Hello,

We build machining centres and need a tool unclamp cylinder, worked by shop air, to bolt on top of the spindle head. Disc springs in the spindle hold the tool. At each tool change the cylinder pushes the drawbar against them, then blows air down the hollow drawbar to clean the taper. We need 3,000 a year.

At 6 bar it must push with at least 38 kN. The drawbar has to move at least 11 mm but never more than 14 mm, and the tool should be free within 1.5 s of the signal. The air should blow only over the last 4 mm of the push. Nothing may touch the drawbar while the spindle turns. A power cut must leave the tool clamped. Our control needs a signal at each end of the stroke.

The head has a 60 H7 locating bore, 4 mm deep, and four M12 threads on an 84 mm square. Drawbars differ, so the pushing tip must be settable, at rest, from 34 to 40 mm beyond the mounting face. The head offers air in a 10 mm tube and 24 V DC at up to 5 W, and nothing else.

There is room for 410 mm above the mounting face and 225 by 180 mm across, not counting our hose and cables. The axis need not be central. One fitter lifts the unit into place, so keep it under 10 kg.

Our relief valve opens at 8 bar, and nothing may yield or leak at that pressure. The hall runs from 5 to 50 °C, with coolant mist. We want a million tool changes between seal changes.

This is a middle-priced product. Your own works will build it by turning and milling, with assembly by hand at a bench. There is money for only a few simple dedicated tools.

Regards

## Design

**What the brief fixes**

The unit must give 38 kN after losses, so I aim for 46 kN. The relief valve allows 8 bar; I size the load path for 10 bar, which raises the force to 77 kN. The drawbar's 11 to 14 mm calls for a hard stop, and I take a ram stroke of 13 mm. The room and the 10 kg limit decide the layout.

**1. Let air squeeze oil**

- One air piston for 38 kN at 6 bar needs 63,300 mm², a bore of 284 mm. The room is 180 mm.
- Stacked pistons of 170 mm, about the largest that fit, give 13.6 kN each, so three are needed. Three pistons and two walls, each 15 mm of aluminium, weigh 4.6 kg. Two end covers 180 mm square and 25 mm thick add 4.4 kg. An 84 mm barrel with a 3 mm wall and a steel rod of 30 × 140 mm add 1.1 kg. That passes 10 kg before any valve, switch or fitting.
- A hydraulic pack needs a supply that the head doesn't have.

So air drives a large piston, whose thin plunger enters trapped oil, and the oil drives a short-stroke ram.

**2. Air bore 100, plunger 16, ram 50 mm**

The pressure ratio is (100/16)² = 39. At 6 bar the oil reaches 234 bar and pushes the ram with 23.4 MPa × 1,963 mm² = 46 kN.

The plunger must displace the ram's volume: 13 × (50/16)² = 127 mm of travel. That length counts twice, in the air barrel and in the ram's well.

- An 80 mm air bore needs a 12.8 mm plunger for the same ratio, and so 71 mm more travel, which makes the unit about 506 mm tall against 410.
- A 125 mm bore is shorter, but adds 25 mm across and reaches 185 mm against 180.

**3. Trap fresh oil at every stroke**

At rest the plunger's tip stands behind its pressure seal, so the oil chamber is open to a clear cup. With the striker down, a slot and cone in the seal housing lead bubbles up to the refill port, and no bleed screw is needed.

The first 10 mm of travel closes the seal. The stroke then ends at 137 mm, and I allow about 3 mm more for oil compression, an estimate to be tested. The piston can travel 148 mm, so 8 mm × 201 mm² = 1.6 ml of oil is spare. If much more is missing, the plunger lands on a 7 mm floor in the ram.

**4. Keep oil pressure inside steel**

The seal housing plugs the oil bore from inside and rests on the aluminium middle cover, which needs no high-pressure seal of its own. The pressurised end of the S355 barrel has a 6.5 mm wall. Its hoop stress is 104 MPa at 234 bar and 173 MPa at 391 bar.

Eight M8 bolts tie flange to middle cover and carry the reaction. At 20 N·m each clamps 20/(0.2 × 0.008) = 12.5 kN, together 100 kN against 77 kN.

**5. Stop the ram, then bring it back**

A 27 mm aluminium sleeve in the barrel stops the ram's collar, so one plain turned length sets the stroke. A 5 mm wire spring returns the ram. At about 20 N/mm it gives 360 N at rest and 620 N at full stroke.

**6. Set the striker without shims**

The striker screws into the ram by M16 × 1.5, and 12 mm of it stays in the ram at the 40 mm setting. Two screws draw a threaded backing ring toward the ram and jam the thread. The fitter leaves a 0.5 mm gap to the drawbar.

The striker's weakest section is its neck, 13.8 mm with a 5 mm hole, or 130 mm². It carries 354 MPa at 46 kN and 590 MPa at 77 kN, so I use 42CrMo4 tempered to 750 MPa yield.

**7. Make the rod its own blow valve**

A 38.5 mm waist in the 40 mm rod slides under an O-ring in the gland and opens the blow port. The squeezed ring has a 39.2 mm bore, so only the waist's smooth ramps touch it. The slanted air holes open inside the waist, 0.35 mm clear of the ring as drawn. This saves a second valve and its timing.

**8. Fail clamped, and move quickly**

With its coil off, a 5/2 valve sends air to the return side. A quick exhaust on the middle cover empties that side directly during the push, instead of through the hose and valve. A flag on the ram presses one limit switch at each end of the stroke.

**Making**

- *Flange and rear cover:* 6061 plate, milled and turned, black anodised.
- *Middle cover:* turned and milled from 140 mm bar of 6061-T6, since a forging would need a die. The tie-rod lugs reach 137 mm across, so 60 mm of bar, 2.5 kg, goes into a part of 1.0 kg. Both bores and all their grooves are cut from one side.
- *Gland, piston, sleeve, seal housing, cup ends, exhaust seat:* turned from bar or tube, with standard groove widths.
- *Barrels:* tube, faced and honed, with lead-ins for the seals.
- *Ram and plunger:* C45, ground 0.06 mm under size where hard chrome builds them up. The plunger is induction hardened first.
- *Striker and backing ring:* turned from tempered 42CrMo4 bar.
- *Tie rods:* threads rolled on 7.14 mm rod.
- *Flag and switch plate:* laser cut; the flag is bent once.
- *Return spring:* coiled, with ends closed and ground.
- *Cup tube and exhaust block:* sawn and faced; the block is drilled and tapped.
- *Dedicated tools:* a mould for the exhaust poppet, steel-rule dies for bumpers and cup gaskets, and drill jigs for ram, backing ring and cup lid.
- *Bought:* seals, wear rings, screws, valve, switches, silencers, throttle and fittings.

**Assembly**

1. Fix the piston to the plunger, holding the plunger by its end flats.
2. Stack flange, gland, dowel, spring, sleeve, ram and oil barrel upright. Fill the ram's well with oil.
3. Add seal housing and middle cover, then tighten the eight bolts crosswise.
4. Push in the plunger. Add air barrel, tie rods and rear cover.
5. Fit backing ring, striker and flag, then cup, quick exhaust, valve and blow fittings. The plate with its switches goes on last, over the flag.
6. Fill upright, cycle until no bubbles come, and test force, stroke and leaks.

**Check against the brief**

- *38 kN at 6 bar:* to be tested. After the spring, 45.4 kN is left for friction to reduce; I expect about 43 kN. Each 100 N of friction on the air piston costs about 1 kN at the ram. The blow air comes from the driving chamber, so force must be measured with the blow open.
- *Drawbar travel 11 to 14 mm:* met, 12.5 mm with the gap set.
- *Clear of the turning drawbar:* met cold, 0.5 mm when set. The clamped signal comes 0.3 mm before rest, so the drawbar may grow only 0.2 mm when hot; the buyer must confirm this. If it grows more, a 1 mm gap still leaves 12 mm of travel.
- *Tool free in 1.5 s:* to be tested.
- *Blow in the last 4 mm only:* met as drawn, not yet with tolerances. At rest the O-ring stands 16.1 mm from the rod's nose, and the waist's front ramp is down to the ring's 39.2 mm bore at 25.6 mm. The blow therefore opens after 25.6 − 16.1 = 9.5 mm, which is 13 − 9.5 = 3.5 mm before the end. Air can push the ring 0.3 mm back in its groove, which makes 3.8 mm; length limits for gland, sleeve and ram must keep the last 0.2 mm. A waist 1.5 mm nearer the nose would open it 5 mm before the end, 1 mm too soon. At full stroke the O-ring lies over the holes' mouths, and a trial must show that it neither chokes the air nor gets nicked.
- *Clamped after a power cut:* met while air is present. If air fails too, the disc springs must push the oil and piston back, which is to be tested.
- *Signal at each end:* met once the fitter has set the switches in their slots. Each then trips only 0.3 mm before its stop, so the setting must be checked at assembly.
- *Mounting:* met, with a 60 h7 spigot 3 mm long and four 13 mm holes on 84 mm.
- *Tip at 34 to 40 mm:* met. At 34 mm the striker's end partly covers the air holes in the ram, so blow flow must be tested there.
- *Supply:* met, 10 mm push-in and a 3 W coil at 24 V.
- *Room:* met, 364 mm above the face and 200 × 160 mm across.
- *Under 10 kg:* met, 9.0 kg.
- *8 bar:* to be tested. Oil barrel, oil bolts and striker neck are worked at 10 bar; the flange, the striker thread at 40 mm and leakage need a proof test.
- *5 to 50 °C and mist:* to be tested. The limit switches have no sealing class yet, and mist calls for one.
- *A million changes:* to be tested. The piston's O-ring slides 2 × 140 mm × 10⁶ = 280 km; if it wears out sooner, a lip seal must replace it.
- *Hand assembly, few tools:* hand assembly is met. Few simple tools is in doubt: there are three forming tools and three drill jigs, and none is costed. A forged middle cover would add a die, which is not a simple tool; cutting it from bar saves the die but costs 1.5 kg of chips and more cutting time. The six tools must still be costed.
- *Middle price:* not costed. Hours for 3,000 a year must be worked out, and outside prices asked for honing, thread rolling, anodising, grinding, hardening, chroming, laser cutting, coiling and moulding, which turning and milling don't cover.

design.py (build123d, millimetres) builds the pieces and their assembly, and ends with product, the parts list, where each made piece names the folder of its shop programs. Its other words: bodies: what moves as one, the first standing still; joins: how the copies of a body hold; joints: a tree, each at 0 in the pose drawn; holds_by: the pair that keeps a setting, or hand, or load; stops: copies that meet at the end of a range; followers: pushed along until they touch; springs: their two ends; order: each copy with the way it comes from, and how far; show: about six seconds of the product at work; stands: false if it is held, hung or bolted down; mounted: what a wall, door or bench holds; comes_out: pulls right out; part_of: the larger machine; yearly: how many are made in a year; spec: the ratings, loads, sizes and flows of such a product; harnesses: wires and cables with their ends, holds and runs, cut to length; fills: oil, gas, sand, potting or vacuum in a vessel, not drawn; tolerances: datums, sizes and fits that matter, by piece. Part 1 of 2:

FILE: design.py
from collections import namedtuple
from math import cos, hypot, pi, radians, sin, tan

from build123d import *


Thread = namedtuple("Thread", "d pitch core")
M4, M5, M6, M8 = Thread(4, 0.7, 3.3), Thread(5, 0.8, 4.2), Thread(6, 1, 5), Thread(8, 1.25, 6.8)
M10, M16 = Thread(10, 1.5, 8.5), Thread(16, 1.5, 14.5)
G18, G14 = Thread(9.73, 0.907, 8.8), Thread(13.16, 1.337, 11.8)  # ISO 228 G1/8, G1/4
G38, G12 = Thread(16.66, 1.337, 15.25), Thread(20.96, 1.814, 19)  # ISO 228 G3/8, G1/2
STUD = {G18: 6.5, G14: 9.5, G38: 10, G12: 11.5}  # length of a fitting's thread; ISO 7-1 R tapers are drawn parallel and fully home
PORT = {G18: 8.5, G14: 12.5, G38: 12.5, G12: 14.5}  # tapped depth of its port, ISO 1179-1
FIT = 0.04  # comes off the spigots in the registers and air barrel, the seal housing and the plunger's stem
UNDER_CHROME = 0.06  # ground off rod and plunger, which are f8 once chromed
EDGE, LEAD = 0.5, 1  # broken edges; lead-ins for O-rings
CORD, O_WIDE, O_DEEP = 2.5, 3.15, 2  # O-rings and their grooves
BAND = 2  # thickness of the wear rings

# Booster: 39 to 1, so 6 bar of air gives 234 bar of oil and 46 kN; spring and seals take about 3 kN of it
AIR_BAR, PROOF_BAR, STROKE = 6, 10, 13
AIR_BORE, OIL_BORE, PLUNGER_D = 100, 50, 16
IDLE = 10  # plunger travel until the oil is trapped
RATIO = (AIR_BORE / PLUNGER_D) ** 2
FORCE = AIR_BAR * RATIO / 10 * pi / 4 * OIL_BORE**2
WORK_TRAVEL = IDLE + round(STROKE * (OIL_BORE / PLUNGER_D) ** 2)  # the oil gives 3 more under load, and over 7 are spare

# Flange
SQUARE, CORNER_D, CORNER_BLEND, FLANGE_T = 110, 140, 15, 24
SPIGOT_D, SPIGOT_H = 60, 3  # 60 h7, into the spindle head
PITCH, MOUNT_D = 84, 13  # four M12 mounting bolts; the tie rods stand on the same square
BOLT_R, BOLT_N, BOLT_START = 45.5, 8, 22.5
BOLT_HOLE, BOLT_SINK_D, BOLT_SINK, BOLT_L = 8.5, 14, 9, 120
ROD_D, ROD_BORE = 40, 40.3
REGISTER_D, REGISTER_DEEP = 63, 20.5  # centres flange, gland, oil barrel and middle cover
ROD_GROOVE_D, FLANGE_GROOVE = 44.2, -1.5
DOWEL_D, DOWEL_L, DOWEL_R, DOWEL_HOLE, DOWEL_DEEP = 3, 30, 35.5, 3.2, 5.5  # turns blow port and window true to the flange
PLATE_SCREWS, PLATE_TAP, M5_HOLE = [(12, -29), (12, -9)], 10.5, 5.3  # along and above the axis

# Gland: its nose stops short of the register's floor, and the gap is the blow gallery
BARREL_D, GLAND_L, GLAND_FLAT, BLOW_PORT = 78, 20, 37.5, 10
PILOT_D, GLAND_NOSE, GLAND_SPIGOT, NOSE_GROOVE = REGISTER_D - 2 * FIT, 19, 4, -10
GLAND_GROOVES, GUIDE_AT, GUIDE_W = (-17.5, 0.5), 6, 8
POCKET_D, SPRING_SEAT, DRAIN_D, DRAIN_AT = 54, 17, 3, 16.5
BLOW_D, BLOW_R, BLOW_DEEP = 4, 26, 30

# Oil barrel
BARREL_L = 70
CHAMBER_D, CHAMBER_L, SEAL_LEAD, HOUSING_LEAD = 61, 61, 3, 2
WINDOW, WINDOW_W, WINDOW_R = (28, 60.5), 19, 3.5  # for the flag

# Ram, from its nose
RAM_OUT = 8
COLLAR_D, COLLAR, COLLAR_FLAT, HEAD_D = 60.5, (96, 112), 26, 49.7
RAM_BAND, BAND_W, RAM_SEAL, RAM_SEAL_D, RAM_SEAL_W = 129, 5, 136, 40, 7.5
WELL_D, WELL_FLOOR = 18, 26  # the plunger dives in here, and lands on the 7 thick floor if oil is short
NOSE_DEEP, RELIEF_D, RELIEF_W, RING_TAP, FLAG_TAP = 19, 16.3, 2.5, 9, 7.5
# Blow valve: the holes open in a waist that is thinner than the squeezed O-ring's bore, so only its ramps touch the ring
WAIST, WAIST_D, WAIST_RAMP, CROSS_D = (26.5, 30.5), 38.5, 2, 2.2
SPRING_D, SPRING_WIRE, SPRING_COILS, SPRING_FREE = 52, 5, 3, 65  # ground ends, solid at 25

# Striker and backing ring
REACH = 37  # set between 34 and 40 before the flange
STRIKER_AF, STRIKER_HEAD, STRIKER_HOLE, STRIKER_CORNERS = 19, 5.5, 5, 21
STRIKER_L, STRIKER_BEVEL, NECK_D, NECK_W = 44, 1.5, 13.8, 3.15  # 12 stay in the ram at full reach
RING_D, RING_T, RING_GAP, RING_SCREW_R = 36, 6, 1.5, 13.5

# Middle cover, from its front face
COVER_D, COVER_L, LUG_D, LUG_L, LUG_BLEND = 106, 50, 18, 24, 4  # lugs and pad are milled with an 8 mm cutter
FRONT_D = 105  # turned; the cutter passes 0.5 outside it
COVER_SPIGOT, COVER_GROOVE, COVER_FLOOR, FLOOR_BLEND, BOLT_TAP = 7, 52, 36, 2, 17.5
REGISTER_GROOVE = 5  # its O-ring sees only the cup's head of oil
GALLERY_D, GALLERY_W, REFILL_D = 20, 5.2, 5
PLUNGER_GROOVES, PLUNGER_GROOVE_D = (46, 51.5), 20.2
OIL_PORT, AIR_PORT, PORT_FACE = 41, 38, 51.5
PAD_W, PAD_FACE = 30, 57
OIL_SPOT_D = 15
AIR_WAY_D, AIR_WAY_R, AIR_WAY_DEEP = 10, 40, 20

# Seal housing: shuts the oil bore from inside, so that the bolts carry only the ram's force and the cover no oil pressure
HOUSING_L, HOUSING_RIM_D, HOUSING_RIM, HOUSING_PLAY = 12, 58, 2, 0.3
HOUSING_GROOVE, BACKUP_T = 1.5, 1.4
ROOF_D, ROOF_H, VENT_W, VENT_DEEP = 42, 4.5, 5, 0.5  # slot and cone lead bubbles up to the refill port
CUP_SEAL_D, CUP_SEAL_W = 24, 5.5

# Air side
TUBE_D, TUBE_L, REAR_T, REAR_BLEND = 105, 177, 23, 5
FEED_PAD_W, FEED_PAD_H, FEED_PAD_BLEND = 26, 2, 10
REAR_SPIGOT, REAR_GROOVE, RECESS_D, RECESS_FLOOR, BLOW_WAY_D = 6, -4.5, 40, 18, 5
BYPASS_D, BYPASS_R = 8, 35  # takes the air past the shut bumpers to the whole piston
BUMPER_D, BUMPER_T, BUMPER_SUNK, BUMPER_GRIP = 56, 4, 3, 0.6
BARB_D, BUMPER_GROOVE_W = 55, 2  # a lip at the mouth of each seat keeps its bumper in
PISTON_D, PISTON_T, PISTON_BAND, PISTON_BAND_W = 99.5, 14, 1.5, 4.15
PISTON_SEAL, PISTON_SEAL_D, PISTON_SEAL_W, PISTON_CORD = 7.2, 93, 5, 4
STEM_D, STEM_L, STEM_PLAIN, STEM_THREAD, STEM_AF, STEM_FLATS = 12, 33, 9.5, 21, 7, 6
STEM_GROOVE, STEM_GROOVE_D, STEM_GROOVE_W = 5, 14.3, 2
CENTRE_D = 4  # for the tailstock
TIP_D, TIP_L, TIP_R, TIP_BLEND = 13, 4, 1.5, 5  # 20 degree lead-in for the pressure seal
TIE_D, TIE_L, TIE_THREAD, TIE_IN = 7.14, 205, 17, 16  # 9/32 inch rod, the rolling diameter of M8-6g
SLEEVE_NUT_HOLE, SLEEVE_NUT_SINK_D, SLEEVE_NUT_SINK = 12.5, 16, 6

# Flag and switches; plate sizes are along and above the axis
FLAG_T, FLAG_R, FLAG_W, FLAG_FOOT, FLAG_L, FLAG_CORNER = 2, 2, 18, 15.5, 47, 3
PADDLE_L, PADDLE_TOP, FLAG_BACK = 13, 17, 0.5
FLAG_HOLE_AT, FLAG_HOLE_PITCH, M4_HOLE = 10.5, 9, 4.5
PLATE_T, PLATE_R = 3, 3
PLATE_OUTLINE = [(2, -37), (24, -37), (44, -19), (149, -19), (149, 47), (24, 47), (2, 30)]
PLATE_WINDOW, PLATE_WINDOW_SIZE = (84, 3), (24, 32)
PLATE_HOLE, PLATE_HOLE_D, SLOTS_AT, SLOT_L = (105, 40), 7, (37, 133), 24
SWITCH_L, SWITCH_W, SWITCH_H, SWITCH_UP = 49, 17.5, 24, 12.5
SWITCH_OFF, SWITCH_PITCH, SWITCH_HOLES, SWITCH_REACH = 10.5, 25.4, 15, 31.5
SWITCH_PRESS = 0.8  # each switch trips 0.3 before its end of the stroke

# Oil cup
CUP_OUT, CUP_D, BASE_T, LID_T, CUP_PORT, CUP_FACE = 94, 52, 17, 6, 7.5, 24.5
GLASS_D, GLASS_BORE, GLASS_L = 48, 42, 65
BASE_RECESS, BASE_RECESS_D, CUP_WAY_D, CUP_WAY_R, CUP_SPOT_D = 2, 48.4, 5, 14, 12
STUD_L, STUD_IN, STUD_TAP = 90, 9, 10.5
LID_SPIGOT, LID_SPIGOT_D, LID_HOLE, VENT_R = 3, 41.6, 6.4, 14
GASKET_T, GASKET_SET = 1.5, 1.2  # free and squeezed

# Quick exhaust, from the silencer's end
BLOCK_W, BLOCK_L, BLOCK_UP, BLOCK_DOWN, BLOCK_PORT, BLOCK_LIFT = 26, 53, 15, 22, 20, 11
SEAT_AF, SEAT_HEAD = 24, 5
SEAT_D, SEAT_L, SEAT_BORE, BLOCK_ROOM, INLET_D = 13, 28, 9, 36, 8
SEAT_NECK_D, SEAT_NECK_W, SEAT_MOUTH_D = 18.2, 3.15, 21.5
POPPET_D, POPPET_HUB, POPPET_T = 19.3, 13, 5  # its lip presses on the chamber's wall
LIP_AT, LIP_T, LIP_ROOT = 1, 0.8, 3.5

# Valve and fittings
CUBE, CUBE_NECK, VALVE_GAP, BRANCH_TILT = 22, 9, 35.5, 8
VALVE_W, VALVE_L, VALVE_T, OUTLETS, EXHAUSTS, PILOT_L = 42, 74, 27, 24, 50, 26
PILOT_PLATE, COIL_OFF = 2, -6
Elbow = namedtuple("Elbow", "thread tube af body high reach")
BIG, SMALL = Elbow(G38, 10, 17, 19, 31, 27), Elbow(G18, 8, 14, 15, 21, 23)
RELEASE_H, RIM_T = 4.5, 1.2
THROTTLE_SWIVEL, BLOW_SWIVEL, RETURN_SWIVEL = 5, 168, -4
ADAPTER_W, ADAPTER_R, ADAPTER_L, BANJO_L, BANJO_REACH = 16, 4, 12, 14, 30

# Stations along the axis, from the mounting face
AXIS_Z = SQUARE / 2
X_BARREL = FLANGE_T + GLAND_L
X_COVER = X_BARREL + BARREL_L
X_TUBE = X_COVER + COVER_L
X_REAR = X_TUBE + TUBE_L
X_PISTON = X_REAR - REAR_SPIGOT - 2 * (BUMPER_T - BUMPER_SUNK) - PISTON_T
X_HOUSING = X_COVER + COVER_FLOOR - HOUSING_L
X_TIP = X_COVER + OIL_PORT - 1.5
X_COLLAR = COLLAR[0] - RAM_OUT
X_FLAG = X_COLLAR + FLAG_BACK
X_SWITCHES = X_FLAG - STROKE + SWITCH_PRESS - SWITCH_REACH, X_FLAG + FLAG_T - SWITCH_PRESS + SWITCH_REACH
RAM_L = RAM_OUT + X_HOUSING
BARREL_SPIGOT = COVER_FLOOR - HOUSING_RIM - HOUSING_PLAY
PLUNGER_L = X_PISTON - X_TIP
SPRING_L = X_COLLAR - FLANGE_T - SPRING_SEAT
SLEEVE_D, SLEEVE_L = REGISTER_D - 0.2, X_COLLAR - STROKE - X_BARREL - GLAND_SPIGOT
SLEEVE_SEAT = GLAND_SPIGOT + SLEEVE_L + 0.2
FULL_TRAVEL = X_PISTON - X_TUBE - COVER_SPIGOT
CUP_GAP = CUP_OUT - CUP_FACE - PORT_FACE
POPPET_LIFT = BLOCK_ROOM - SEAT_L - POPPET_T

CORNERS = [(i * PITCH / 2, j * PITCH / 2) for i, j in ((1, 1), (-1, 1), (-1, -1), (1, -1))]
BOLTS = [(BOLT_R * cos(a), BOLT_R * sin(a)) for a in (radians(BOLT_START + k * 360 / BOLT_N) for k in range(BOLT_N))]
RING_SCREWS = [(0, RING_SCREW_R), (0, -RING_SCREW_R)]
FLAG_SCREWS = [(COLLAR_FLAT, s * FLAG_HOLE_PITCH / 2, COLLAR[0] + FLAG_BACK + FLAG_HOLE_AT) for s in (1, -1)]
SWITCH_ROWS = [SWITCH_UP + SWITCH_OFF + s * SWITCH_PITCH / 2 for s in (1, -1)]
SWITCH_BOLTS = [(x + s * SWITCH_HOLES, up) for x, s in zip(X_SWITCHES, (-1, 1)) for up in SWITCH_ROWS]
CROSS_HOLES = [(Vector(s * WAIST_D / 2, 0, sum(WAIST) / 2), Vector(s * RELIEF_D / 2, 0, NOSE_DEEP - RELIEF_W / 2)) for s in (1, -1)]
X, Y, Z = Vector(1, 0, 0), Vector(0, 1, 0), Vector(0, 0, 1)


# Features; each works on the part that is being built
def facing(point, out, x_dir=None):
    return Location(Plane(point, x_dir=x_dir, z_dir=out))


def boss(d, z0, z1, mode=Mode.ADD):
    with Locations((0, 0, (z0 + z1) / 2)):
        Cylinder(d / 2, abs(z1 - z0), mode=mode)


def bore(d, z0, z1):
    boss(d, z0, z1, Mode.SUBTRACT)


def block(xs, ys, zs, mode=Mode.ADD):
    with Locations(tuple(sum(span) / 2 for span in (xs, ys, zs))):
        Box(*(abs(b - a) for a, b in (xs, ys, zs)), mode=mode)


def turned(*points, mode=Mode.ADD):
    """A half section of (diameter, z), revolved."""
    with BuildSketch(Plane.XZ) as half:
        Polygon(*[(d / 2, z) for d, z in points], align=None)
    revolve(half.sketch, Axis.Z, mode=mode)


def groove(d0, d1, z, wide=O_WIDE):
    turned((d0, z), (d1, z), (d1, z + wide), (d0, z + wide), mode=Mode.SUBTRACT)


def hexagon(af, z0, z1, mode=Mode.ADD):
    with BuildSketch(Plane.XY.offset(z0)) as flats:
        RegularPolygon(af / 2, 6, major_radius=False)
    add(extrude(flats.sketch, z1 - z0, mode=Mode.PRIVATE), mode=mode)


def rims(*circles):
    """The round edges about the axis at these (diameter, z)."""
    return [e for e in edges().filter_by(GeomType.CIRCLE) for d, z in circles
            if abs(e.radius - d / 2) < 0.001 and (e.arc_center - Z * z).length < 0.001]


def drill_point(d):
    return d / 2 / tan(radians(59))


def core_depth(thread, deep):
    return round(deep + 1.5 * thread.pitch + 0.15, 1)


def drilled(d, deep):
    bore(d, -deep, 0)
    with Locations((0, 0, -deep - drill_point(d) / 2)):
        Cone(0, d / 2, drill_point(d), mode=Mode.SUBTRACT)


def tapped(thread, deep=None):
    deep = deep or PORT[thread]
    drilled(thread.core, core_depth(thread, deep))
    bore(thread.d, -deep, 0)


def end_outline(blend=CORNER_BLEND):
    with BuildSketch() as outline:
        Rectangle(SQUARE, SQUARE)
        Circle(CORNER_D / 2, mode=Mode.INTERSECT)
        fillet(outline.vertices(), blend)
    return outline.sketch


def rear_outline():
    foot = FEED_PAD_W + 2 * FEED_PAD_H / tan(radians(30))
    with BuildSketch() as outline:
        add(end_outline(REAR_BLEND))
        with Locations((0, (SQUARE + FEED_PAD_H) / 2)):
            Trapezoid(foot, FEED_PAD_H, 30)
        fillet(outline.vertices().group_by(Axis.Y)[-2].sort_by(Axis.X)[1:3], FEED_PAD_BLEND)
        fillet(outline.vertices().group_by(Axis.Y)[-1], 3)
    return outline.sketch


def make_ring(inner, outer, long):
    with BuildPart() as ring:
        boss(outer, 0, long)
        bore(inner, 0, long)
    return ring.part


# Made pieces. Those on the axis have z toward the rear, y up and x toward the switches.
def make_flange():
    with BuildPart() as flange:
        extrude(end_outline(), FLANGE_T)
        chamfer(flange.edges().filter_by(Plane.XY), EDGE)
        boss(SPIGOT_D, -SPIGOT_H, 0)
        bore(ROD_BORE, -SPIGOT_H, FLANGE_T)
        bore(REGISTER_D, FLANGE_T - REGISTER_DEEP, FLANGE_T)
        groove(ROD_D, ROD_GROOVE_D, FLANGE_GROOVE)
        chamfer(rims((SPIGOT_D, -SPIGOT_H)), EDGE)
        chamfer(rims((REGISTER_D, FLANGE_T)), LEAD)
        with Locations(*CORNERS):
            bore(MOUNT_D, 0, FLANGE_T)
        with Locations(*BOLTS):
            bore(BOLT_HOLE, 0, FLANGE_T)
            bore(BOLT_SINK_D, 0, BOLT_SINK)
        with Locations((DOWEL_R, 0, FLANGE_T)):
            drilled(DOWEL_HOLE, DOWEL_DEEP)
        with Locations(*[facing((SQUARE / 2, up, along), X) for along, up in PLATE_SCREWS]):
            tapped(M5, PLATE_TAP)
    return flange.part


def make_gland():
    end = GLAND_L + GLAND_SPIGOT
    with BuildPart() as gland:
        boss(BARREL_D, 0, GLAND_L)
        boss(PILOT_D, -GLAND_NOSE, end)
        bore(ROD_BORE, -GLAND_NOSE, end)
        bore(POCKET_D, SPRING_SEAT, end)
        chamfer(rims((PILOT_D, -GLAND_NOSE), (PILOT_D, end)), EDGE)
        groove(REGISTER_D - 2 * O_DEEP, REGISTER_D, NOSE_GROOVE)
        for z in GLAND_GROOVES:
            groove(ROD_D, ROD_GROOVE_D, z)
        groove(ROD_D, ROD_D + 2 * BAND, GUIDE_AT, GUIDE_W)
        block((-BARREL_D, -GLAND_FLAT), (-BARREL_D, BARREL_D), (0, GLAND_L), Mode.SUBTRACT)
        with Locations(facing((-GLAND_FLAT, 0, BLOW_PORT), -X)):
            tapped(G18)
        with Locations(facing((-BLOW_R, 0, -GLAND_NOSE), -Z)):
            drilled(BLOW_D, BLOW_DEEP)
        with Locations(facing((0, 0, DRAIN_AT), -Y, X)):
            bore(DRAIN_D, 0, BARREL_D)
        with Locations((DOWEL_R, 0)):
            bore(DOWEL_D, 0, GLAND_L)
    return gland.part


def make_oil_barrel():
    end = BARREL_L + BARREL_SPIGOT
    with BuildPart() as barrel:
        boss(BARREL_D, 0, BARREL_L)
        boss(PILOT_D, BARREL_L, end)
        bore(OIL_BORE, 0, end)
        bore(CHAMBER_D, 0, CHAMBER_L)
        bore(REGISTER_D, 0, SLEEVE_SEAT)
        turned((0, CHAMBER_L), (OIL_BORE + 2 * LEAD, CHAMBER_L), (OIL_BORE, CHAMBER_L + SEAL_LEAD), mode=Mode.SUBTRACT)
        turned((0, end), (OIL_BORE + 2 * LEAD, end), (OIL_BORE, end - HOUSING_LEAD), mode=Mode.SUBTRACT)
        chamfer(rims((REGISTER_D, 0)), EDGE)
        chamfer(rims((PILOT_D, end)), LEAD)
        with Locations(facing((DOWEL_R, 0, 0), -Z)):
            drilled(DOWEL_HOLE, DOWEL_DEEP)
        with BuildSketch(Plane.YZ):
            with Locations((0, sum(WINDOW) / 2)):
                RectangleRounded(WINDOW_W, WINDOW[1] - WINDOW[0], WINDOW_R)
        extrude(amount=BARREL_D, mode=Mode.SUBTRACT)
    return barrel.part


def make_ram():
    rod = ROD_D - UNDER_CHROME
    with BuildPart() as ram:
        turned((0, 0), (rod, 0), (rod, WAIST[0] - WAIST_RAMP), *[(WAIST_D, z) for z in WAIST], (rod, WAIST[1] + WAIST_RAMP),
               (rod, COLLAR[0]), (0, COLLAR[0]))
        boss(COLLAR_D, *COLLAR)
        boss(HEAD_D, COLLAR[1], RAM_L)
        bore(WELL_D, WELL_FLOOR, RAM_L)
        bore(M16.d, 0, NOSE_DEEP)
        bore(RELIEF_D, NOSE_DEEP - RELIEF_W, NOSE_DEEP)
        chamfer(rims((rod, 0), (HEAD_D, RAM_L)), LEAD)
        chamfer(rims(*[(COLLAR_D, z) for z in COLLAR]), EDGE)
        groove(OIL_BORE - 2 * BAND, OIL_BORE, RAM_BAND, BAND_W)
        groove(RAM_SEAL_D, OIL_BORE, RAM_SEAL, RAM_SEAL_W)
        block((COLLAR_FLAT, COLLAR_D), (-COLLAR_D, COLLAR_D), COLLAR, Mode.SUBTRACT)
        with Locations(*[facing(p, X) for p in FLAG_SCREWS]):
            tapped(M4, FLAG_TAP)
        with Locations(*[facing(p, -Z) for p in RING_SCREWS]):
            tapped(M5, RING_TAP)
        for outer, inner in CROSS_HOLES:  # they blow in the last 3.5 of the stroke
            with Locations(facing(inner, outer - inner)):
                bore(CROSS_D, -CROSS_D, ROD_D / 2)
    return ram.part


def make_stroke_sleeve():
    return make_ring(POCKET_D, SLEEVE_D, SLEEVE_L)


def make_return_spring():
    return make_ring(SPRING_D - 2 * SPRING_WIRE, SPRING_D, SPRING_L)


def make_striker():
    with BuildPart() as striker:
        boss(STRIKER_CORNERS, 0, STRIKER_HEAD)
        chamfer(rims((STRIKER_CORNERS, 0)), STRIKER_BEVEL)
        hexagon(STRIKER_AF, 0, STRIKER_HEAD, Mode.INTERSECT)
        boss(M16.d, STRIKER_HEAD, STRIKER_L)
        groove(NECK_D, M16.d, STRIKER_HEAD, NECK_W)
        chamfer(rims((M16.d, STRIKER_L)), LEAD)
        bore(STRIKER_HOLE, 0, STRIKER_L)
    return striker.part


def make_backing_ring():
    """Threaded on the striker and clear of the ram: its two screws jam the striker's thread."""
    with BuildPart() as ring:
        boss(RING_D, 0, RING_T)
        chamfer(rims((RING_D, 0)), EDGE)
        bore(M16.d, 0, RING_T)
        with Locations(*RING_SCREWS):
            bore(M5_HOLE, 0, RING_T)
    return ring.part


def cover_body():
    """The outside of the middle cover: a turned front, and behind it one milled outline with lugs and pad."""
    with BuildPart() as body:
        with BuildSketch(Plane.XY.offset(COVER_L - LUG_L)):
            Circle(COVER_D / 2)
            with PolarLocations(hypot(*CORNERS[0]) - LUG_D / 2, 4, 45):
                SlotCenterToCenter(LUG_D, LUG_D)
            Rectangle(PAD_W, PAD_FACE, align=(Align.CENTER, Align.MIN))  # for the air port
        extrude(amount=LUG_L)
        fillet([e for e in body.edges().filter_by(Axis.Z)
                if abs(hypot(e.center().X, e.center().Y) - COVER_D / 2) < 0.01 and abs(e.center().Y) > 1], LUG_BLEND)
        boss(FRONT_D, 0, COVER_L - LUG_L)
    return body.part


def make_middle_cover():
    end = COVER_L + COVER_SPIGOT
    with BuildPart() as cover:
        add(cover_body())
        boss(AIR_BORE - 2 * FIT, COVER_L, end)
        bore(PLUNGER_D, 0, end)
        bore(REGISTER_D, 0, COVER_FLOOR)
        fillet(rims((REGISTER_D, COVER_FLOOR)), FLOOR_BLEND)
        chamfer(rims((REGISTER_D, 0)), LEAD)
        chamfer(rims((AIR_BORE - 2 * FIT, end)), EDGE)
        groove(AIR_BORE - 2 * O_DEEP, AIR_BORE, COVER_GROOVE)
        groove(OIL_BORE, REGISTER_D + 2 * O_DEEP, REGISTER_GROOVE)
        bore(GALLERY_D, OIL_PORT - GALLERY_W / 2, OIL_PORT + GALLERY_W / 2)
        for z in PLUNGER_GROOVES:
            bore(PLUNGER_GROOVE_D, z, z + O_WIDE)
        with Locations(*[facing(p, -Z) for p in BOLTS]):
            tapped(M8, BOLT_TAP)
        with Locations(*CORNERS):
            bore(M8.d, COVER_L - LUG_L, COVER_L)
        with Locations(facing((-PORT_FACE, 0, OIL_PORT), -X)):
            bore(OIL_SPOT_D, 0, 5)
            tapped(G18)
            bore(REFILL_D, -PORT_FACE, 0)
        with Locations(facing((0, PAD_FACE, AIR_PORT), Y)):
            tapped(G38)
        with Locations((0, AIR_WAY_R, end)):
            drilled(AIR_WAY_D, AIR_WAY_DEEP)
    return cover.part


def make_seal_housing():
    with BuildPart() as housing:
        boss(OIL_BORE - FIT, 0, HOUSING_L)
        boss(HOUSING_RIM_D, HOUSING_L - HOUSING_RIM, HOUSING_L)
        bore(WELL_D, 0, HOUSING_L)
        bore(CUP_SEAL_D, HOUSING_L - CUP_SEAL_W, HOUSING_L)
        turned((0, 0), (ROOF_D, 0), (WELL_D, ROOF_H), (0, ROOF_H), mode=Mode.SUBTRACT)
        chamfer(rims((OIL_BORE - FIT, 0), (CUP_SEAL_D, HOUSING_L)), EDGE)
        groove(OIL_BORE - 2 * O_DEEP, OIL_BORE, HOUSING_GROOVE, O_WIDE + BACKUP_T)
        Box(OIL_BORE, VENT_W, 2 * VENT_DEEP, mode=Mode.SUBTRACT)
    return housing.part


def make_air_barrel():
    with BuildPart() as barrel:
        add(make_ring(AIR_BORE, TUBE_D, TUBE_L))
        chamfer(rims((AIR_BORE, 0), (AIR_BORE, TUBE_L)), LEAD)
    return barrel.part


def make_rear_cover():
    with BuildPart() as cover:
        extrude(rear_outline(), REAR_T)
        chamfer(cover.edges().group_by(Axis.Z)[-1], EDGE)
        boss(AIR_BORE - 2 * FIT, -REAR_SPIGOT, 0)
        chamfer(rims((AIR_BORE - 2 * FIT, -REAR_SPIGOT)), EDGE)
        groove(AIR_BORE - 2 * O_DEEP, AIR_BORE, REAR_GROOVE)
        bore(RECESS_D, -REAR_SPIGOT, RECESS_FLOOR)
        bore(BARB_D, -REAR_SPIGOT, BUMPER_SUNK - REAR_SPIGOT)
        groove(BARB_D, BUMPER_D, BUMPER_SUNK - REAR_SPIGOT - BUMPER_GROOVE_W, BUMPER_GROOVE_W)
        with Locations(*CORNERS):
            bore(SLEEVE_NUT_HOLE, 0, REAR_T)
            bore(SLEEVE_NUT_SINK_D, REAR_T - SLEEVE_NUT_SINK, REAR_T)
        for out, pad, thread, way in ((Y, FEED_PAD_H, G38, AIR_WAY_D), (-X, 0, G18, BLOW_WAY_D)):
            with Locations(facing(out * (SQUARE / 2 + pad) + Z * REAR_T / 2, out)):
                tapped(thread)
                bore(way, -SQUARE / 2, 0)
        with Locations(facing((0, BYPASS_R, -REAR_SPIGOT), -Z)):
            drilled(BYPASS_D, REAR_SPIGOT + REAR_T / 2)
    return cover.part


def make_piston():
    with BuildPart() as piston:
        boss(PISTON_D, 0, PISTON_T)
        bore(STEM_D, 0, PISTON_T)
        bore(BARB_D, PISTON_T - BUMPER_SUNK, PISTON_T)
        groove(BARB_D, BUMPER_D, PISTON_T - BUMPER_SUNK, BUMPER_GROOVE_W)
        chamfer(rims((PISTON_D, 0), (PISTON_D, PISTON_T), (STEM_D, 0)), EDGE)
        groove(AIR_BORE - 2 * BAND, AIR_BORE, PISTON_BAND, PISTON_BAND_W)
        groove(PISTON_SEAL_D, AIR_BORE, PISTON_SEAL, PISTON_SEAL_W)
        bore(STEM_GROOVE_D, STEM_GROOVE, STEM_GROOVE + STEM_GROOVE_W)
    return piston.part


def make_plunger():
    ground, end = PLUNGER_D - UNDER_CHROME, PLUNGER_L + STEM_L
    with BuildPart() as plunger:
        turned((0, 0), (TIP_D, 0), (ground, TIP_L), (ground, PLUNGER_L), (0, PLUNGER_L))
        fillet(rims((TIP_D, 0)), TIP_R)
        fillet(rims((ground, TIP_L)), TIP_BLEND)
        boss(STEM_D - FIT, PLUNGER_L, PLUNGER_L + STEM_PLAIN)
        boss(M10.d, PLUNGER_L + STEM_PLAIN, end)
        chamfer(rims((M10.d, end)), LEAD)
        chamfer(rims((STEM_D - FIT, PLUNGER_L + STEM_PLAIN)), EDGE)
        turned((0, end - CENTRE_D / 2), (CENTRE_D, end), (0, end), mode=Mode.SUBTRACT)
        with PolarLocations(STEM_AF / 2, 2):  # a spanner holds it here while the nut is turned
            block((0, M10.d), (-M10.d, M10.d), (end - STEM_FLATS, end), Mode.SUBTRACT)
    return plunger.part


def make_bumper():
    return make_ring(RECESS_D, BUMPER_D + BUMPER_GRIP, BUMPER_T)


def make_tie_rod():
    with BuildPart() as rod:
        boss(TIE_D, 0, TIE_L)
        boss(M8.d, 0, TIE_THREAD)
        boss(M8.d, TIE_L - TIE_THREAD, TIE_L)
    return rod.part


def make_flag():
    """The blade lies on z = 0 and the foot on x = 0."""
    half = FLAG_W / 2
    with BuildPart() as flag:
        block((0, FLAG_L), (-half, half), (0, FLAG_T))
        block((0, FLAG_T), (-half, half), (0, FLAG_FOOT))
        for at, radius in ((FLAG_T, FLAG_R), (0, FLAG_R + FLAG_T)):
            fillet(flag.edges().filter_by(Axis.Y).sort_by_distance((at, 0, at))[0], radius)
        block((FLAG_L - PADDLE_L, FLAG_L), (0, PADDLE_TOP), (0, FLAG_T))
        fillet(flag.edges().filter_by(Axis.Z).filter_by_position(Axis.X, FLAG_L / 2, FLAG_L), FLAG_CORNER)
        fillet(flag.edges().filter_by(Axis.X).group_by(Axis.Z)[-1], FLAG_CORNER)
        with Locations(*[facing((0, y, FLAG_HOLE_AT), X) for _, y, _ in FLAG_SCREWS]):
            bore(M4_HOLE, 0, FLAG_T)
    return flag.part


def make_switch_plate():
    with BuildPart() as plate:
        with BuildSketch() as flat:
            Polygon(*PLATE_OUTLINE, align=None)
            fillet(flat.vertices(), PLATE_R)
            with Locations(PLATE_WINDOW):
                RectangleRounded(*PLATE_WINDOW_SIZE, PLATE_R, mode=Mode.SUBTRACT)
            with Locations(PLATE_HOLE):
                Circle(PLATE_HOLE_D / 2, mode=Mode.SUBTRACT)
            with Locations(*[(x, up) for x in SLOTS_AT for up in SWITCH_ROWS]):
                SlotOverall(SLOT_L, M4_HOLE, mode=Mode.SUBTRACT)
            with Locations(*PLATE_SCREWS):
                Circle(M5_HOLE / 2, mode=Mode.SUBTRACT)
        extrude(amount=PLATE_T)
    return plate.part


def make_cup_base():
    floor = BASE_T - BASE_RECESS
    with BuildPart() as base:
        boss(CUP_D, 0, BASE_T)
        chamfer(rims((CUP_D, 0), (CUP_D, BASE_T)), EDGE)
        bore(BASE_RECESS_D, floor, BASE_T)
        with Locations((0, 0, floor)):
            tapped(M6, STUD_TAP)
        with Locations(facing((CUP_FACE, 0, CUP_PORT), X)):
            bore(CUP_SPOT_D, 0, 5)
            tapped(G18)
        with Locations((CUP_WAY_R, 0, floor)):
            drilled(CUP_WAY_D, floor - CUP_PORT)
    return base.part


def make_cup_tube():
    return make_ring(GLASS_BORE, GLASS_D, GLASS_L)


def make_cup_gasket():
    return make_ring(GLASS_BORE, GLASS_D, GASKET_T)


def make_cup_lid():
    with BuildPart() as lid:
        boss(CUP_D, 0, LID_T)
        boss(LID_SPIGOT_D, -LID_SPIGOT, 0)
        chamfer(rims((CUP_D, LID_T), (LID_SPIGOT_D, -LID_SPIGOT)), EDGE)
        bore(LID_HOLE, -LID_SPIGOT, LID_T)
        with Locations((-VENT_R, 0)):
            bore(G18.d, -LID_SPIGOT, LID_T)
    return lid.part


def make_exhaust_block():
    with BuildPart() as body:
        block((-BLOCK_W / 2, BLOCK_W / 2), (-BLOCK_DOWN, BLOCK_UP), (0, BLOCK_L))
        fillet(body.edges().filter_by(Axis.Z), LEAD)
        bore(G12.core, 0, BLOCK_ROOM)
        bore(G12.d, 0, PORT[G12])
        bore(SEAT_MOUTH_D, 0, LEAD + SEAT_NECK_W)
        turned((0, 0), (SEAT_MOUTH_D + 2 * LEAD * tan(radians(30)), 0), (SEAT_MOUTH_D, LEAD), mode=Mode.SUBTRACT)
        bore(INLET_D, 0, BLOCK_L)
        bore(G38.core, BLOCK_L - core_depth(G38, PORT[G38]), BLOCK_L)
        bore(G38.d, BLOCK_L - PORT[G38], BLOCK_L)
        with Locations(facing((0, -BLOCK_DOWN, BLOCK_PORT), -Y)):
            tapped(G38)
    return body.part


def make_exhaust_seat():
    with BuildPart() as seat:
        hexagon(SEAT_AF, -SEAT_HEAD, 0)
        boss(G12.d, 0, STUD[G12])
        boss(SEAT_D, 0, SEAT_L)
        chamfer(rims((G12.d, STUD[G12])), LEAD)
        chamfer(rims((SEAT_D, SEAT_L)), EDGE)
        groove(SEAT_NECK_D, G12.d, LEAD, SEAT_NECK_W)
        bore(SEAT_BORE, -SEAT_HEAD, SEAT_L)
        with Locations(facing((0, 0, -SEAT_HEAD), -Z)):
            tapped(G14)
    return seat.part


def make_poppet():
    """Inlet air seats it on the exhaust and folds its lip; air from the cylinder spreads the lip and lifts it."""
    with BuildPart() as poppet:
        turned((0, 0), (POPPET_HUB - 1, 0), (POPPET_HUB, LIP_ROOT), (POPPET_D - 2 * LIP_T, LIP_AT), (POPPET_D, LIP_AT),
               (POPPET_D, LIP_AT + EDGE), (POPPET_HUB + 1, POPPET_T), (0, POPPET_T))
    return poppet.part


# Bought parts
def make_o_ring(inner, cord=CORD):
    with BuildPart() as ring:
        Torus((inner + cord) / 2, cord / 2)
    return ring.part


def make_u_cup(inner, outer, high, flare):
    # Heel on z = 0. The lips stand out 0.5 to 0.6 a side as sold, and are drawn 0.3 to 0.4 into their seats
    mid = (inner + outer) / 2
    with BuildPart() as seal:
        turned((inner + 0.2, 0), (outer - 0.2, 0), (outer + flare, 0.8 * high), (outer - 1, high), (mid + 1.6, high),
               (mid, high / 2), (mid - 1.6, high), (inner + 1, high), (inner - flare, 0.8 * high))
    return seal.part


def make_split_ring(inner, outer, long, gap):
    with BuildPart() as ring:
        add(make_ring(inner, outer, long))
        block((-gap / 2, gap / 2), (0, outer), (0, long), Mode.SUBTRACT)
    return ring.part


def make_cap_screw(d, long):
    head, key = {5: (8.5, 4), 8: (13, 6)}[d]
    with BuildPart() as screw:
        boss(head, 0, d)
        boss(d, -long, 0)
        chamfer(rims((head, d), (d, -long)), d / 10)
        hexagon(key, 0.45 * d, d, Mode.SUBTRACT)
    return screw.part


def make_oil_bolt():
    with BuildPart() as bolt:
        add(make_cap_screw(M8.d, BOLT_L))
        groove(7.2, M8.d, 28 - BOLT_L, BOLT_L - 44)  # the shank is at the rolled thread's pitch diameter
    return bolt.part


def make_button_screw(long):
    with BuildPart() as screw:
        boss(7.6, 0, 2.2)
        fillet(rims((7.6, 2.2)), 2)
        boss(M4.d, -long, 0)
        hexagon(2.5, 0.8, 2.2, Mode.SUBTRACT)
    return screw.part


def make_carriage_bolt(long):
    """Its square neck can't turn in the slot, so the nut outside sets the switch."""
    with BuildPart() as bolt:
        boss(8.4, 0, 2)
        fillet(rims((8.4, 2)), 1.8)
        block((-M4.d / 2, M4.d / 2), (-M4.d / 2, M4.d / 2), (-2.5, 0))
        boss(M4.d, -long, 0)
    return bolt.part


def make_nut(d, af, high, collar=0):
    with BuildPart() as nut:
        hexagon(af, 0, high)
        boss(af - 1, 0, high + collar)
        bore(d, 0, high + collar)
    return nut.part


def make_dome_nut():
    with BuildPart() as nut:
        hexagon(10, 0, 4.8)
        boss(9.5, 0, 12)
        fillet(rims((9.5, 12)), 4.5)
        bore(M6.d, 0, 7.2)
    return nut.part


def make_sleeve_nut():
    long = REAR_T - SLEEVE_NUT_SINK
    with BuildPart() as nut:
        boss(15, 0, 5.5)
        boss(12, -long, 0)
        bore(M8.d, -long, 0)
        hexagon(8, 0, 5.5, Mode.SUBTRACT)
    return nut.part


def make_stud(d, long):
    with BuildPart() as stud:
        boss(d, -long, 0)
    return stud.part


def make_nipple(thread, gap, d, way, af=0, flats=None):
    with BuildPart() as nipple:
        boss(thread.d, -STUD[thread], gap + STUD[thread])
        boss(d, 0, gap)
        if af:
            hexagon(af, *flats)
        bore(way, -STUD[thread], gap + STUD[thread])
    return nipple.part


def make_square_elbow():
    high = CUBE_NECK + CUBE / 2
    with BuildPart() as elbow:
        with Locations((0, 0, high)):
            Box(CUBE, CUBE, CUBE)
        chamfer(elbow.edges(), EDGE)
        boss(18, 0, CUBE_NECK)
        boss(G38.d, -STUD[G38], 0)
        bore(AIR_WAY_D, -STUD[G38], high + 4)
        with Locations(facing((CUBE / 2, 0, high), X)):
            tapped(G38)
    return elbow.part


def make_adapter():
    with BuildPart() as adapter:
        with BuildSketch():
            RectangleRounded(ADAPTER_W, ADAPTER_W, ADAPTER_R)
        extrude(amount=ADAPTER_L)
        boss(G18.d, -STUD[G18], 0)
        bore(BLOW_WAY_D, -STUD[G18], ADAPTER_L)
        bore(G18.d, ADAPTER_L - PORT[G18], ADAPTER_L)
    return adapter.part


def make_elbow_stud(size):
    with BuildPart() as stud:
        hexagon(size.af, 0, size.high / 4)
        boss(size.thread.d, -STUD[size.thread], 0)
        boss(size.tube, 0, size.high / 2)  # carries the body
        bore(size.tube - 3, -STUD[size.thread], size.high)
    return stud.part


def tube_socket(size, high, reach):
    """The push-in end of a fitting, along x."""
    with Locations(facing((0, 0, high), X)):
        boss(size.body - 5, 0, reach - RELEASE_H)
        boss(size.body, reach - size.body, reach - RELEASE_H)
        with Locations((0, 0, reach - size.body - 1.5)):
            Cone(size.body / 2 - 2.5, size.body / 2, 3)
        bore(size.tube - 3, 0, reach)
        bore(size.tube, reach - size.body + 1, reach)
        bore(size.tube + 2, reach - RELEASE_H - 5, reach)


def make_elbow_body(size):
    neck, step, eye = size.body - 4, size.high - size.body / 2 - 1, size.body / 2 + 2
    with BuildPart() as body:
        with BuildLine(Plane.XZ) as knee:
            Polyline((0, step), (0, size.high), (size.body / 2 + 1, size.high))
        with BuildSketch(Plane.XY.offset(step)):
            Circle(neck / 2)
        sweep(path=knee.wire(), transition=Transition.RIGHT)
        boss(size.body - 2, size.high / 4, step)
        with Locations(facing((eye, 0, size.high - eye), Y)):  # mounting eye in the corner
            boss(8, -2, 2)
            bore(3.2, -2, 2)
        tube_socket(size, size.high, size.reach)
        bore(size.tube - 2, 0, size.high + size.tube / 2 - 1)
        bore(size.tube, 0, size.high / 2)
    return body.part


def make_collar(size):
    with BuildPart() as collar:
        boss(size.body + 0.5, RIM_T, RELEASE_H)
        fillet(rims((size.body + 0.5, RELEASE_H)), 1)
        boss(size.tube + 2, -5, RIM_T)
        bore(size.tube, -5, RELEASE_H)
    return collar.part


def make_rim(size):
    return make_ring(size.tube + 2, size.body, RIM_T)


def make_throttle_stem():
    with BuildPart() as stem:
        boss(G18.d, -STUD[G18], 0)
        boss(11, 0, BANJO_L)
        hexagon(14, BANJO_L, BANJO_L + 5)
        boss(6, BANJO_L, BANJO_L + 13)  # needle
        boss(11, BANJO_L + 5, BANJO_L + 9)  # its lock nut
        boss(10.5, BANJO_L + 12, BANJO_L + 20)  # knob
        chamfer(rims((10.5, BANJO_L + 20)), LEAD)
        bore(BLOW_WAY_D, -STUD[G18], BANJO_L - 2)
        with Locations(facing((0, 0, BANJO_L / 2), X)):
            bore(BLOW_D, 0, 6)
    return stem.part


def make_throttle_body():
    with BuildPart() as body:
        boss(17, 0, BANJO_L)
        tube_socket(SMALL, BANJO_L / 2, BANJO_REACH)
        bore(11, 0, BANJO_L)
    return body.part


def make_plastic_silencer():
    with BuildPart() as silencer:
        boss(19, 3, 41)
        fillet(rims((19, 3), (19, 41)), 2.5)
        boss(16, 0, 3)
        boss(G14.d, -STUD[G14], 0)
        for z in range(9, 35, 3):
            groove(18.4, 19, z, 1)
        bore(8, -STUD[G14], 36)
        block((-6, 6), (-0.6, 0.6), (40, 41), Mode.SUBTRACT)
    return silencer.part


def make_bronze_silencer(thread, af, d, long):
    with BuildPart() as silencer:
        turned((0, 0), (d + 1, 0), (d + 1, 6), (d, 6), (d - long / 15, long), (0, long))
        fillet(silencer.edges().sort_by(Axis.Z)[-1], 1)
        hexagon(af, 0, 4)
        boss(thread.d, -STUD[thread], 0)
        bore(thread.d - 4, -STUD[thread], long - 2)
    return silencer.part


def make_valve_body():
    """The spool runs along y; outlets face +x, supply and exhausts -x."""
    with BuildPart() as body:
        Box(VALVE_W, VALVE_L, VALVE_T)
        with Locations((0, -VALVE_L / 2 - PILOT_L - PILOT_PLATE / 2)):
            Box(VALVE_W, PILOT_PLATE, VALVE_T)
        fillet(body.edges().filter_by(Axis.Y), 1.5)
        with Locations((-13, -14), (-13, 14)):
            Hole(4.3 / 2)
        with Locations(facing((-VALVE_W / 2, -29, 10), -X)):  # pilot vent
            bore(3.5, -2, 0)
        with Locations(*[facing((16, -VALVE_L / 2 - PILOT_L - PILOT_PLATE, z), -Y) for z in (8, -8)]):  # the pilot's screws
            boss(6, 0, 1.5)
            with PolarLocations(0, 2, 0, 180):
                block((-2, 2), (-0.4, 0.4), (0.5, 1.5), Mode.SUBTRACT)
        for out, y, thread in ((X, OUTLETS / 2, G38), (X, -OUTLETS / 2, G38), (-X, 0, G38),
                               (-X, EXHAUSTS / 2, G14), (-X, -EXHAUSTS / 2, G14)):
            with Locations(facing(out * VALVE_W / 2 + Y * y, out)):
                bore(thread.d, -PORT[thread], 0)
    return body.part


def make_valve_ends():
    with BuildPart() as ends:
        for side, long in ((1, 6), (-1, PILOT_L)):
            with Locations((0, side * (VALVE_L + long) / 2)):
                Box(VALVE_W, long, VALVE_T)
        fillet(ends.edges().filter_by(Axis.Y), 1.5)
    return ends.part


def make_valve_coil():
    """z runs out along the armature; the machine's cable enters the plug's gland."""
    with BuildPart() as coil:
        block((-15, 15), (-11, 11), (0, 31))
        block((-46, -16), (-10.5, 10.5), (2, 31))  # plug
        chamfer(coil.edges(), 0.8)
        block((-16, -15), (-9.5, 9.5), (3, 30))  # its gasket
        block((-41, -24), (10, 11), (8, 25), Mode.SUBTRACT)
        boss(18, 31, 37)  # fluted nut
        with PolarLocations(9.6, 10):
            bore(3, 32, 37)
        with Locations((-37, 0)):
            boss(15, -11, 2)
            hexagon(16, -16, -11)
            bore(7, -16, 0)
        with Locations(facing((-46, 0, 17), -X)):  # the plug's screw
            bore(7.5, -2.5, 0)
            boss(5.5, -2.5, -0.5)
    return coil.part


def terminal_base(mode=Mode.ADD):
    with Locations((SWITCH_OFF, 0, -SWITCH_H)):
        Box(SWITCH_L - 4, SWITCH_W - 4, 12, mode=mode)


def make_switch_body():
    """The plunger stands along z, and x is up."""
    with BuildPart() as body:
        with Locations((SWITCH_OFF, 0, -SWITCH_H / 2)):
            Box(SWITCH_L, SWITCH_W, SWITCH_H)
        fillet(body.edges().filter_by(Axis.Z), 1)
        with Locations((SWITCH_OFF + SWITCH_L / 2, 0, -8)):  # sunk panel
            Box(1, SWITCH_W - 5, 12, mode=Mode.SUBTRACT)
        terminal_base()
        boss(12, 0, 22)
        hexagon(14, 0, 3)
        bore(8.1, 5, 22)
        with Locations(*[facing((up - SWITCH_UP, 0, -SWITCH_HOLES), Y) for up in SWITCH_ROWS]):
            bore(4.3, -SWITCH_W, SWITCH_W)
    return body.part


def make_switch_cover():
    """Over the terminals; the machine's cable enters the cone."""
    top, half, back = SWITCH_OFF + SWITCH_L / 2 + 2, SWITCH_W / 2, -SWITCH_H - 18
    with BuildPart() as cover:
        block((top - SWITCH_L - 3, top), (-half, half), (back + 2, -SWITCH_H))
        block((top - 15, top), (-half, half), (back, -SWITCH_H))
        fillet(cover.edges().filter_by(Axis.X).filter_by_position(Axis.Z, back, back + 2), 1.5)
        with Locations((-8, 0)):  # knock-out
            bore(10, back, back + 2.5)
            boss(8.5, back + 2, back + 2.5)
        with Locations(facing((top + 5.5, 0, back + 9), X)):
            Cone(8.5, 5, 11)
        terminal_base(Mode.SUBTRACT)
    return cover.part


def make_switch_plunger():
    with BuildPart() as plunger:
        boss(8, 10, SWITCH_REACH)
        fillet(rims((8, SWITCH_REACH)), 2)
    return plunger.part


# Places
def axial(x, y=0, up=0):
    return facing((x, y, AXIS_Z + up), X, Y)


def sideways(x, y, up, way=1):
    return facing((x, y, AXIS_Z + up), Y * way, X)


def collar_at(seat, high, reach):
    return seat * facing((reach - RELEASE_H, 0, high), X)


FLIP = Rot(180, 0, 0)
PLATE_Y = SQUARE / 2 + PLATE_T
X_RING = -RAM_OUT - RING_GAP - RING_T
X_TAIL = STRIKER_L - REACH
X_NUT = X_PISTON + PISTON_T - BUMPER_SUNK
AT_CUP = axial(X_COVER + OIL_PORT - CUP_PORT, -CUP_OUT)
AT_GLASS = AT_CUP * Pos(0, 0, BASE_T - BASE_RECESS + GASKET_SET)
AT_LID = AT_GLASS * Pos(0, 0, GLASS_L + GASKET_SET)
AT_RISER = Pos(X_COVER + AIR_PORT, 0, AXIS_Z + PAD_FACE)
AT_BLOCK = AT_RISER * facing((0, -BLOCK_PORT, BLOCK_LIFT + BLOCK_DOWN), Y, -X)
CUBE_MOUTH = facing((CUBE / 2, 0, CUBE_NECK + CUBE / 2), X, -Z)
AT_FEED = facing((X_REAR + REAR_T / 2, 0, SQUARE + FEED_PAD_H), Z, -X)
AT_VALVE = Pos((AT_FEED * CUBE_MOUTH).position + (-VALVE_GAP - VALVE_W / 2, OUTLETS / 2, 0))
AT_BRANCH = AT_VALVE * facing((VALVE_W / 2, OUTLETS / 2, 0), X, Y) * Rot(0, 0, BRANCH_TILT)
AT_ELBOWS = [AT_VALVE * facing((-VALVE_W / 2, 0, 0), -X, Z), AT_BRANCH * CUBE_MOUTH,
             AT_BLOCK * facing((0, 0, BLOCK_L), Z, -X) * Rot(0, 0, RETURN_SWIVEL)]
AT_ADAPTER = sideways(FLANGE_T + BLOW_PORT, -GLAND_FLAT, 0, -1)
AT_THROTTLE = AT_ADAPTER * Pos(0, 0, ADAPTER_L) * Rot(0, 0, THROTTLE_SWIVEL)
AT_BLOW = sideways(X_REAR + REAR_T / 2, -SQUARE / 2, 0, -1) * Rot(0, 0, BLOW_SWIVEL)
AT_COLLARS = [collar_at(seat, BIG.high, BIG.reach) for seat in AT_ELBOWS]
AT_BLOW_COLLAR = collar_at(AT_BLOW, SMALL.high, SMALL.reach)
AT_THROTTLE_COLLAR = collar_at(AT_THROTTLE, BANJO_L / 2, BANJO_REACH)
AT_SWITCHES = [facing((x, PLATE_Y + SWITCH_W / 2, AXIS_Z + SWITCH_UP), out, Z) for x, out in zip(X_SWITCHES, (X, -X))]
AT_SWITCH_NUTS = [sideways(x, PLATE_Y + SWITCH_W, up) for x, up in SWITCH_BOLTS]

if __name__ == "__main__":
    def copies(piece, places):
        return [place * piece for place in places]

    def in_grooves(*stations):
        return [axial(x + O_WIDE / 2) for x in stations]

    assembly = Compound(children=[
        axial(0) * make_flange(),  # Flange-1
        axial(FLANGE_T) * make_gland(),  # Gland-1
        axial(X_BARREL) * make_oil_barrel(),  # Oil barrel-1
        axial(X_BARREL + GLAND_SPIGOT) * make_stroke_sleeve(),  # Stroke sleeve-1
        axial(FLANGE_T + (GLAND_L - DOWEL_L) / 2, DOWEL_R) * make_split_ring(1.9, DOWEL_D + 0.1, DOWEL_L, 0.3),  # Dowel-1
        axial(X_COVER) * make_middle_cover(),  # Middle cover-1
        *copies(make_oil_bolt(), [axial(BOLT_SINK, *p) * FLIP for p in BOLTS]),  # Oil bolt
        *copies(make_o_ring(ROD_D), in_grooves(FLANGE_GROOVE, *[FLANGE_T + z for z in GLAND_GROOVES])),  # Rod O-ring
        axial(FLANGE_T + NOSE_GROOVE + O_WIDE / 2) * make_o_ring(REGISTER_D - 2 * O_DEEP),  # Gland O-ring-1
        axial(X_COVER + REGISTER_GROOVE + O_WIDE / 2) * make_o_ring(REGISTER_D),  # Register O-ring-1
        axial(FLANGE_T + GUIDE_AT + 0.1) * make_split_ring(ROD_D, ROD_D + 2 * BAND, GUIDE_W - 0.2, 2),  # Rod wear ring-1
        axial(FLANGE_T + SPRING_SEAT) * make_return_spring(),  # Return spring-1

        axial(-RAM_OUT) * make_ram(),  # Ram-1
        axial(RAM_SEAL - RAM_OUT) * make_u_cup(RAM_SEAL_D, OIL_BORE, 7, flare=0.6),  # Ram seal-1
        axial(RAM_BAND - RAM_OUT + 0.1) * make_split_ring(OIL_BORE - 2 * BAND, OIL_BORE - FIT, BAND_W - 0.2, 2),  # Ram wear ring-1
        axial(-REACH) * Rot(0, 0, 30) * make_striker(),  # Striker-1
        axial(X_RING) * make_backing_ring(),  # Backing ring-1
        *copies(make_split_ring(5.1, 8.8, 1.6, 0.3), [axial(X_RING, *p) * FLIP for p in RING_SCREWS]),  # Spring washer
        *copies(make_cap_screw(5, 16), [axial(X_RING - 1.6, *p) * FLIP for p in RING_SCREWS]),  # Ring screw
        axial(X_FLAG, COLLAR_FLAT) * make_flag(),  # Flag-1
        *copies(make_button_screw(8), [sideways(z - RAM_OUT, y + FLAG_T, up) for y, up, z in FLAG_SCREWS]),  # Flag screw

        axial(X_HOUSING) * make_seal_housing(),  # Seal housing-1
        axial(X_HOUSING + HOUSING_GROOVE + O_WIDE / 2) * make_o_ring(OIL_BORE - 2 * O_DEEP),  # Housing O-ring-1
        axial(X_HOUSING + HOUSING_GROOVE + O_WIDE) * make_split_ring(OIL_BORE - 2 * O_DEEP, OIL_BORE, BACKUP_T, 0.3),  # Back-up ring-1
        axial(X_COVER + COVER_FLOOR) * FLIP * make_u_cup(PLUNGER_D, CUP_SEAL_D, 5, flare=0.8),  # Pressure seal-1
        *copies(make_o_ring(PLUNGER_D), in_grooves(*[X_COVER + z for z in PLUNGER_GROOVES])),  # Plunger O-ring
        axial(X_TIP) * make_plunger(),  # Plunger-1
        axial(X_PISTON) * make_piston(),  # Piston-1
        axial(X_PISTON + PISTON_SEAL + PISTON_SEAL_W / 2) * make_o_ring(PISTON_SEAL_D, PISTON_CORD),  # Piston seal-1
        axial(X_PISTON + PISTON_BAND + 0.1) * make_split_ring(AIR_BORE - 2 * BAND, AIR_BORE - 2 * FIT, 4, 2),  # Piston wear ring-1
        axial(X_PISTON + STEM_GROOVE + STEM_GROOVE_W / 2) * make_o_ring(STEM_D, 1.5),  # Stem O-ring-1
        axial(X_NUT) * make_ring(10.5, 20, 2),  # Piston washer-1
        axial(X_NUT + 2) * make_nut(M10.d, 16, 8.4, 3),  # Piston nut-1
        *copies(make_bumper(), [axial(X_NUT), axial(X_NUT + BUMPER_T)]),  # Bumper
        axial(X_TUBE) * make_air_barrel(),  # Air barrel-1
        *copies(make_o_ring(AIR_BORE - 2 * O_DEEP), in_grooves(X_COVER + COVER_GROOVE, X_REAR + REAR_GROOVE)),  # Barrel O-ring
        axial(X_REAR) * make_rear_cover(),  # Rear cover-1
        *copies(make_tie_rod(), [axial(X_TUBE - TIE_IN, *p) for p in CORNERS]),  # Tie rod
        *copies(make_sleeve_nut(), [axial(X_REAR + REAR_T - SLEEVE_NUT_SINK, *p) for p in CORNERS]),  # Sleeve nut

        sideways(0, PLATE_Y, 0, -1) * make_switch_plate(),  # Switch plate-1
        *copies(make_split_ring(5.1, 9.2, 1.2, 0.3), [sideways(x, PLATE_Y, up) for x, up in PLATE_SCREWS]),  # Plate washer
        *copies(make_cap_screw(5, 12), [sideways(x, PLATE_Y + 1.2, up) for x, up in PLATE_SCREWS]),  # Plate screw
        *copies(make_switch_body(), AT_SWITCHES),  # Limit switch
        *copies(make_switch_cover(), AT_SWITCHES),  # Switch cover
        *copies(make_switch_plunger(), [AT_SWITCHES[0], AT_SWITCHES[1] * Pos(0, 0, -SWITCH_PRESS)]),  # Switch plunger
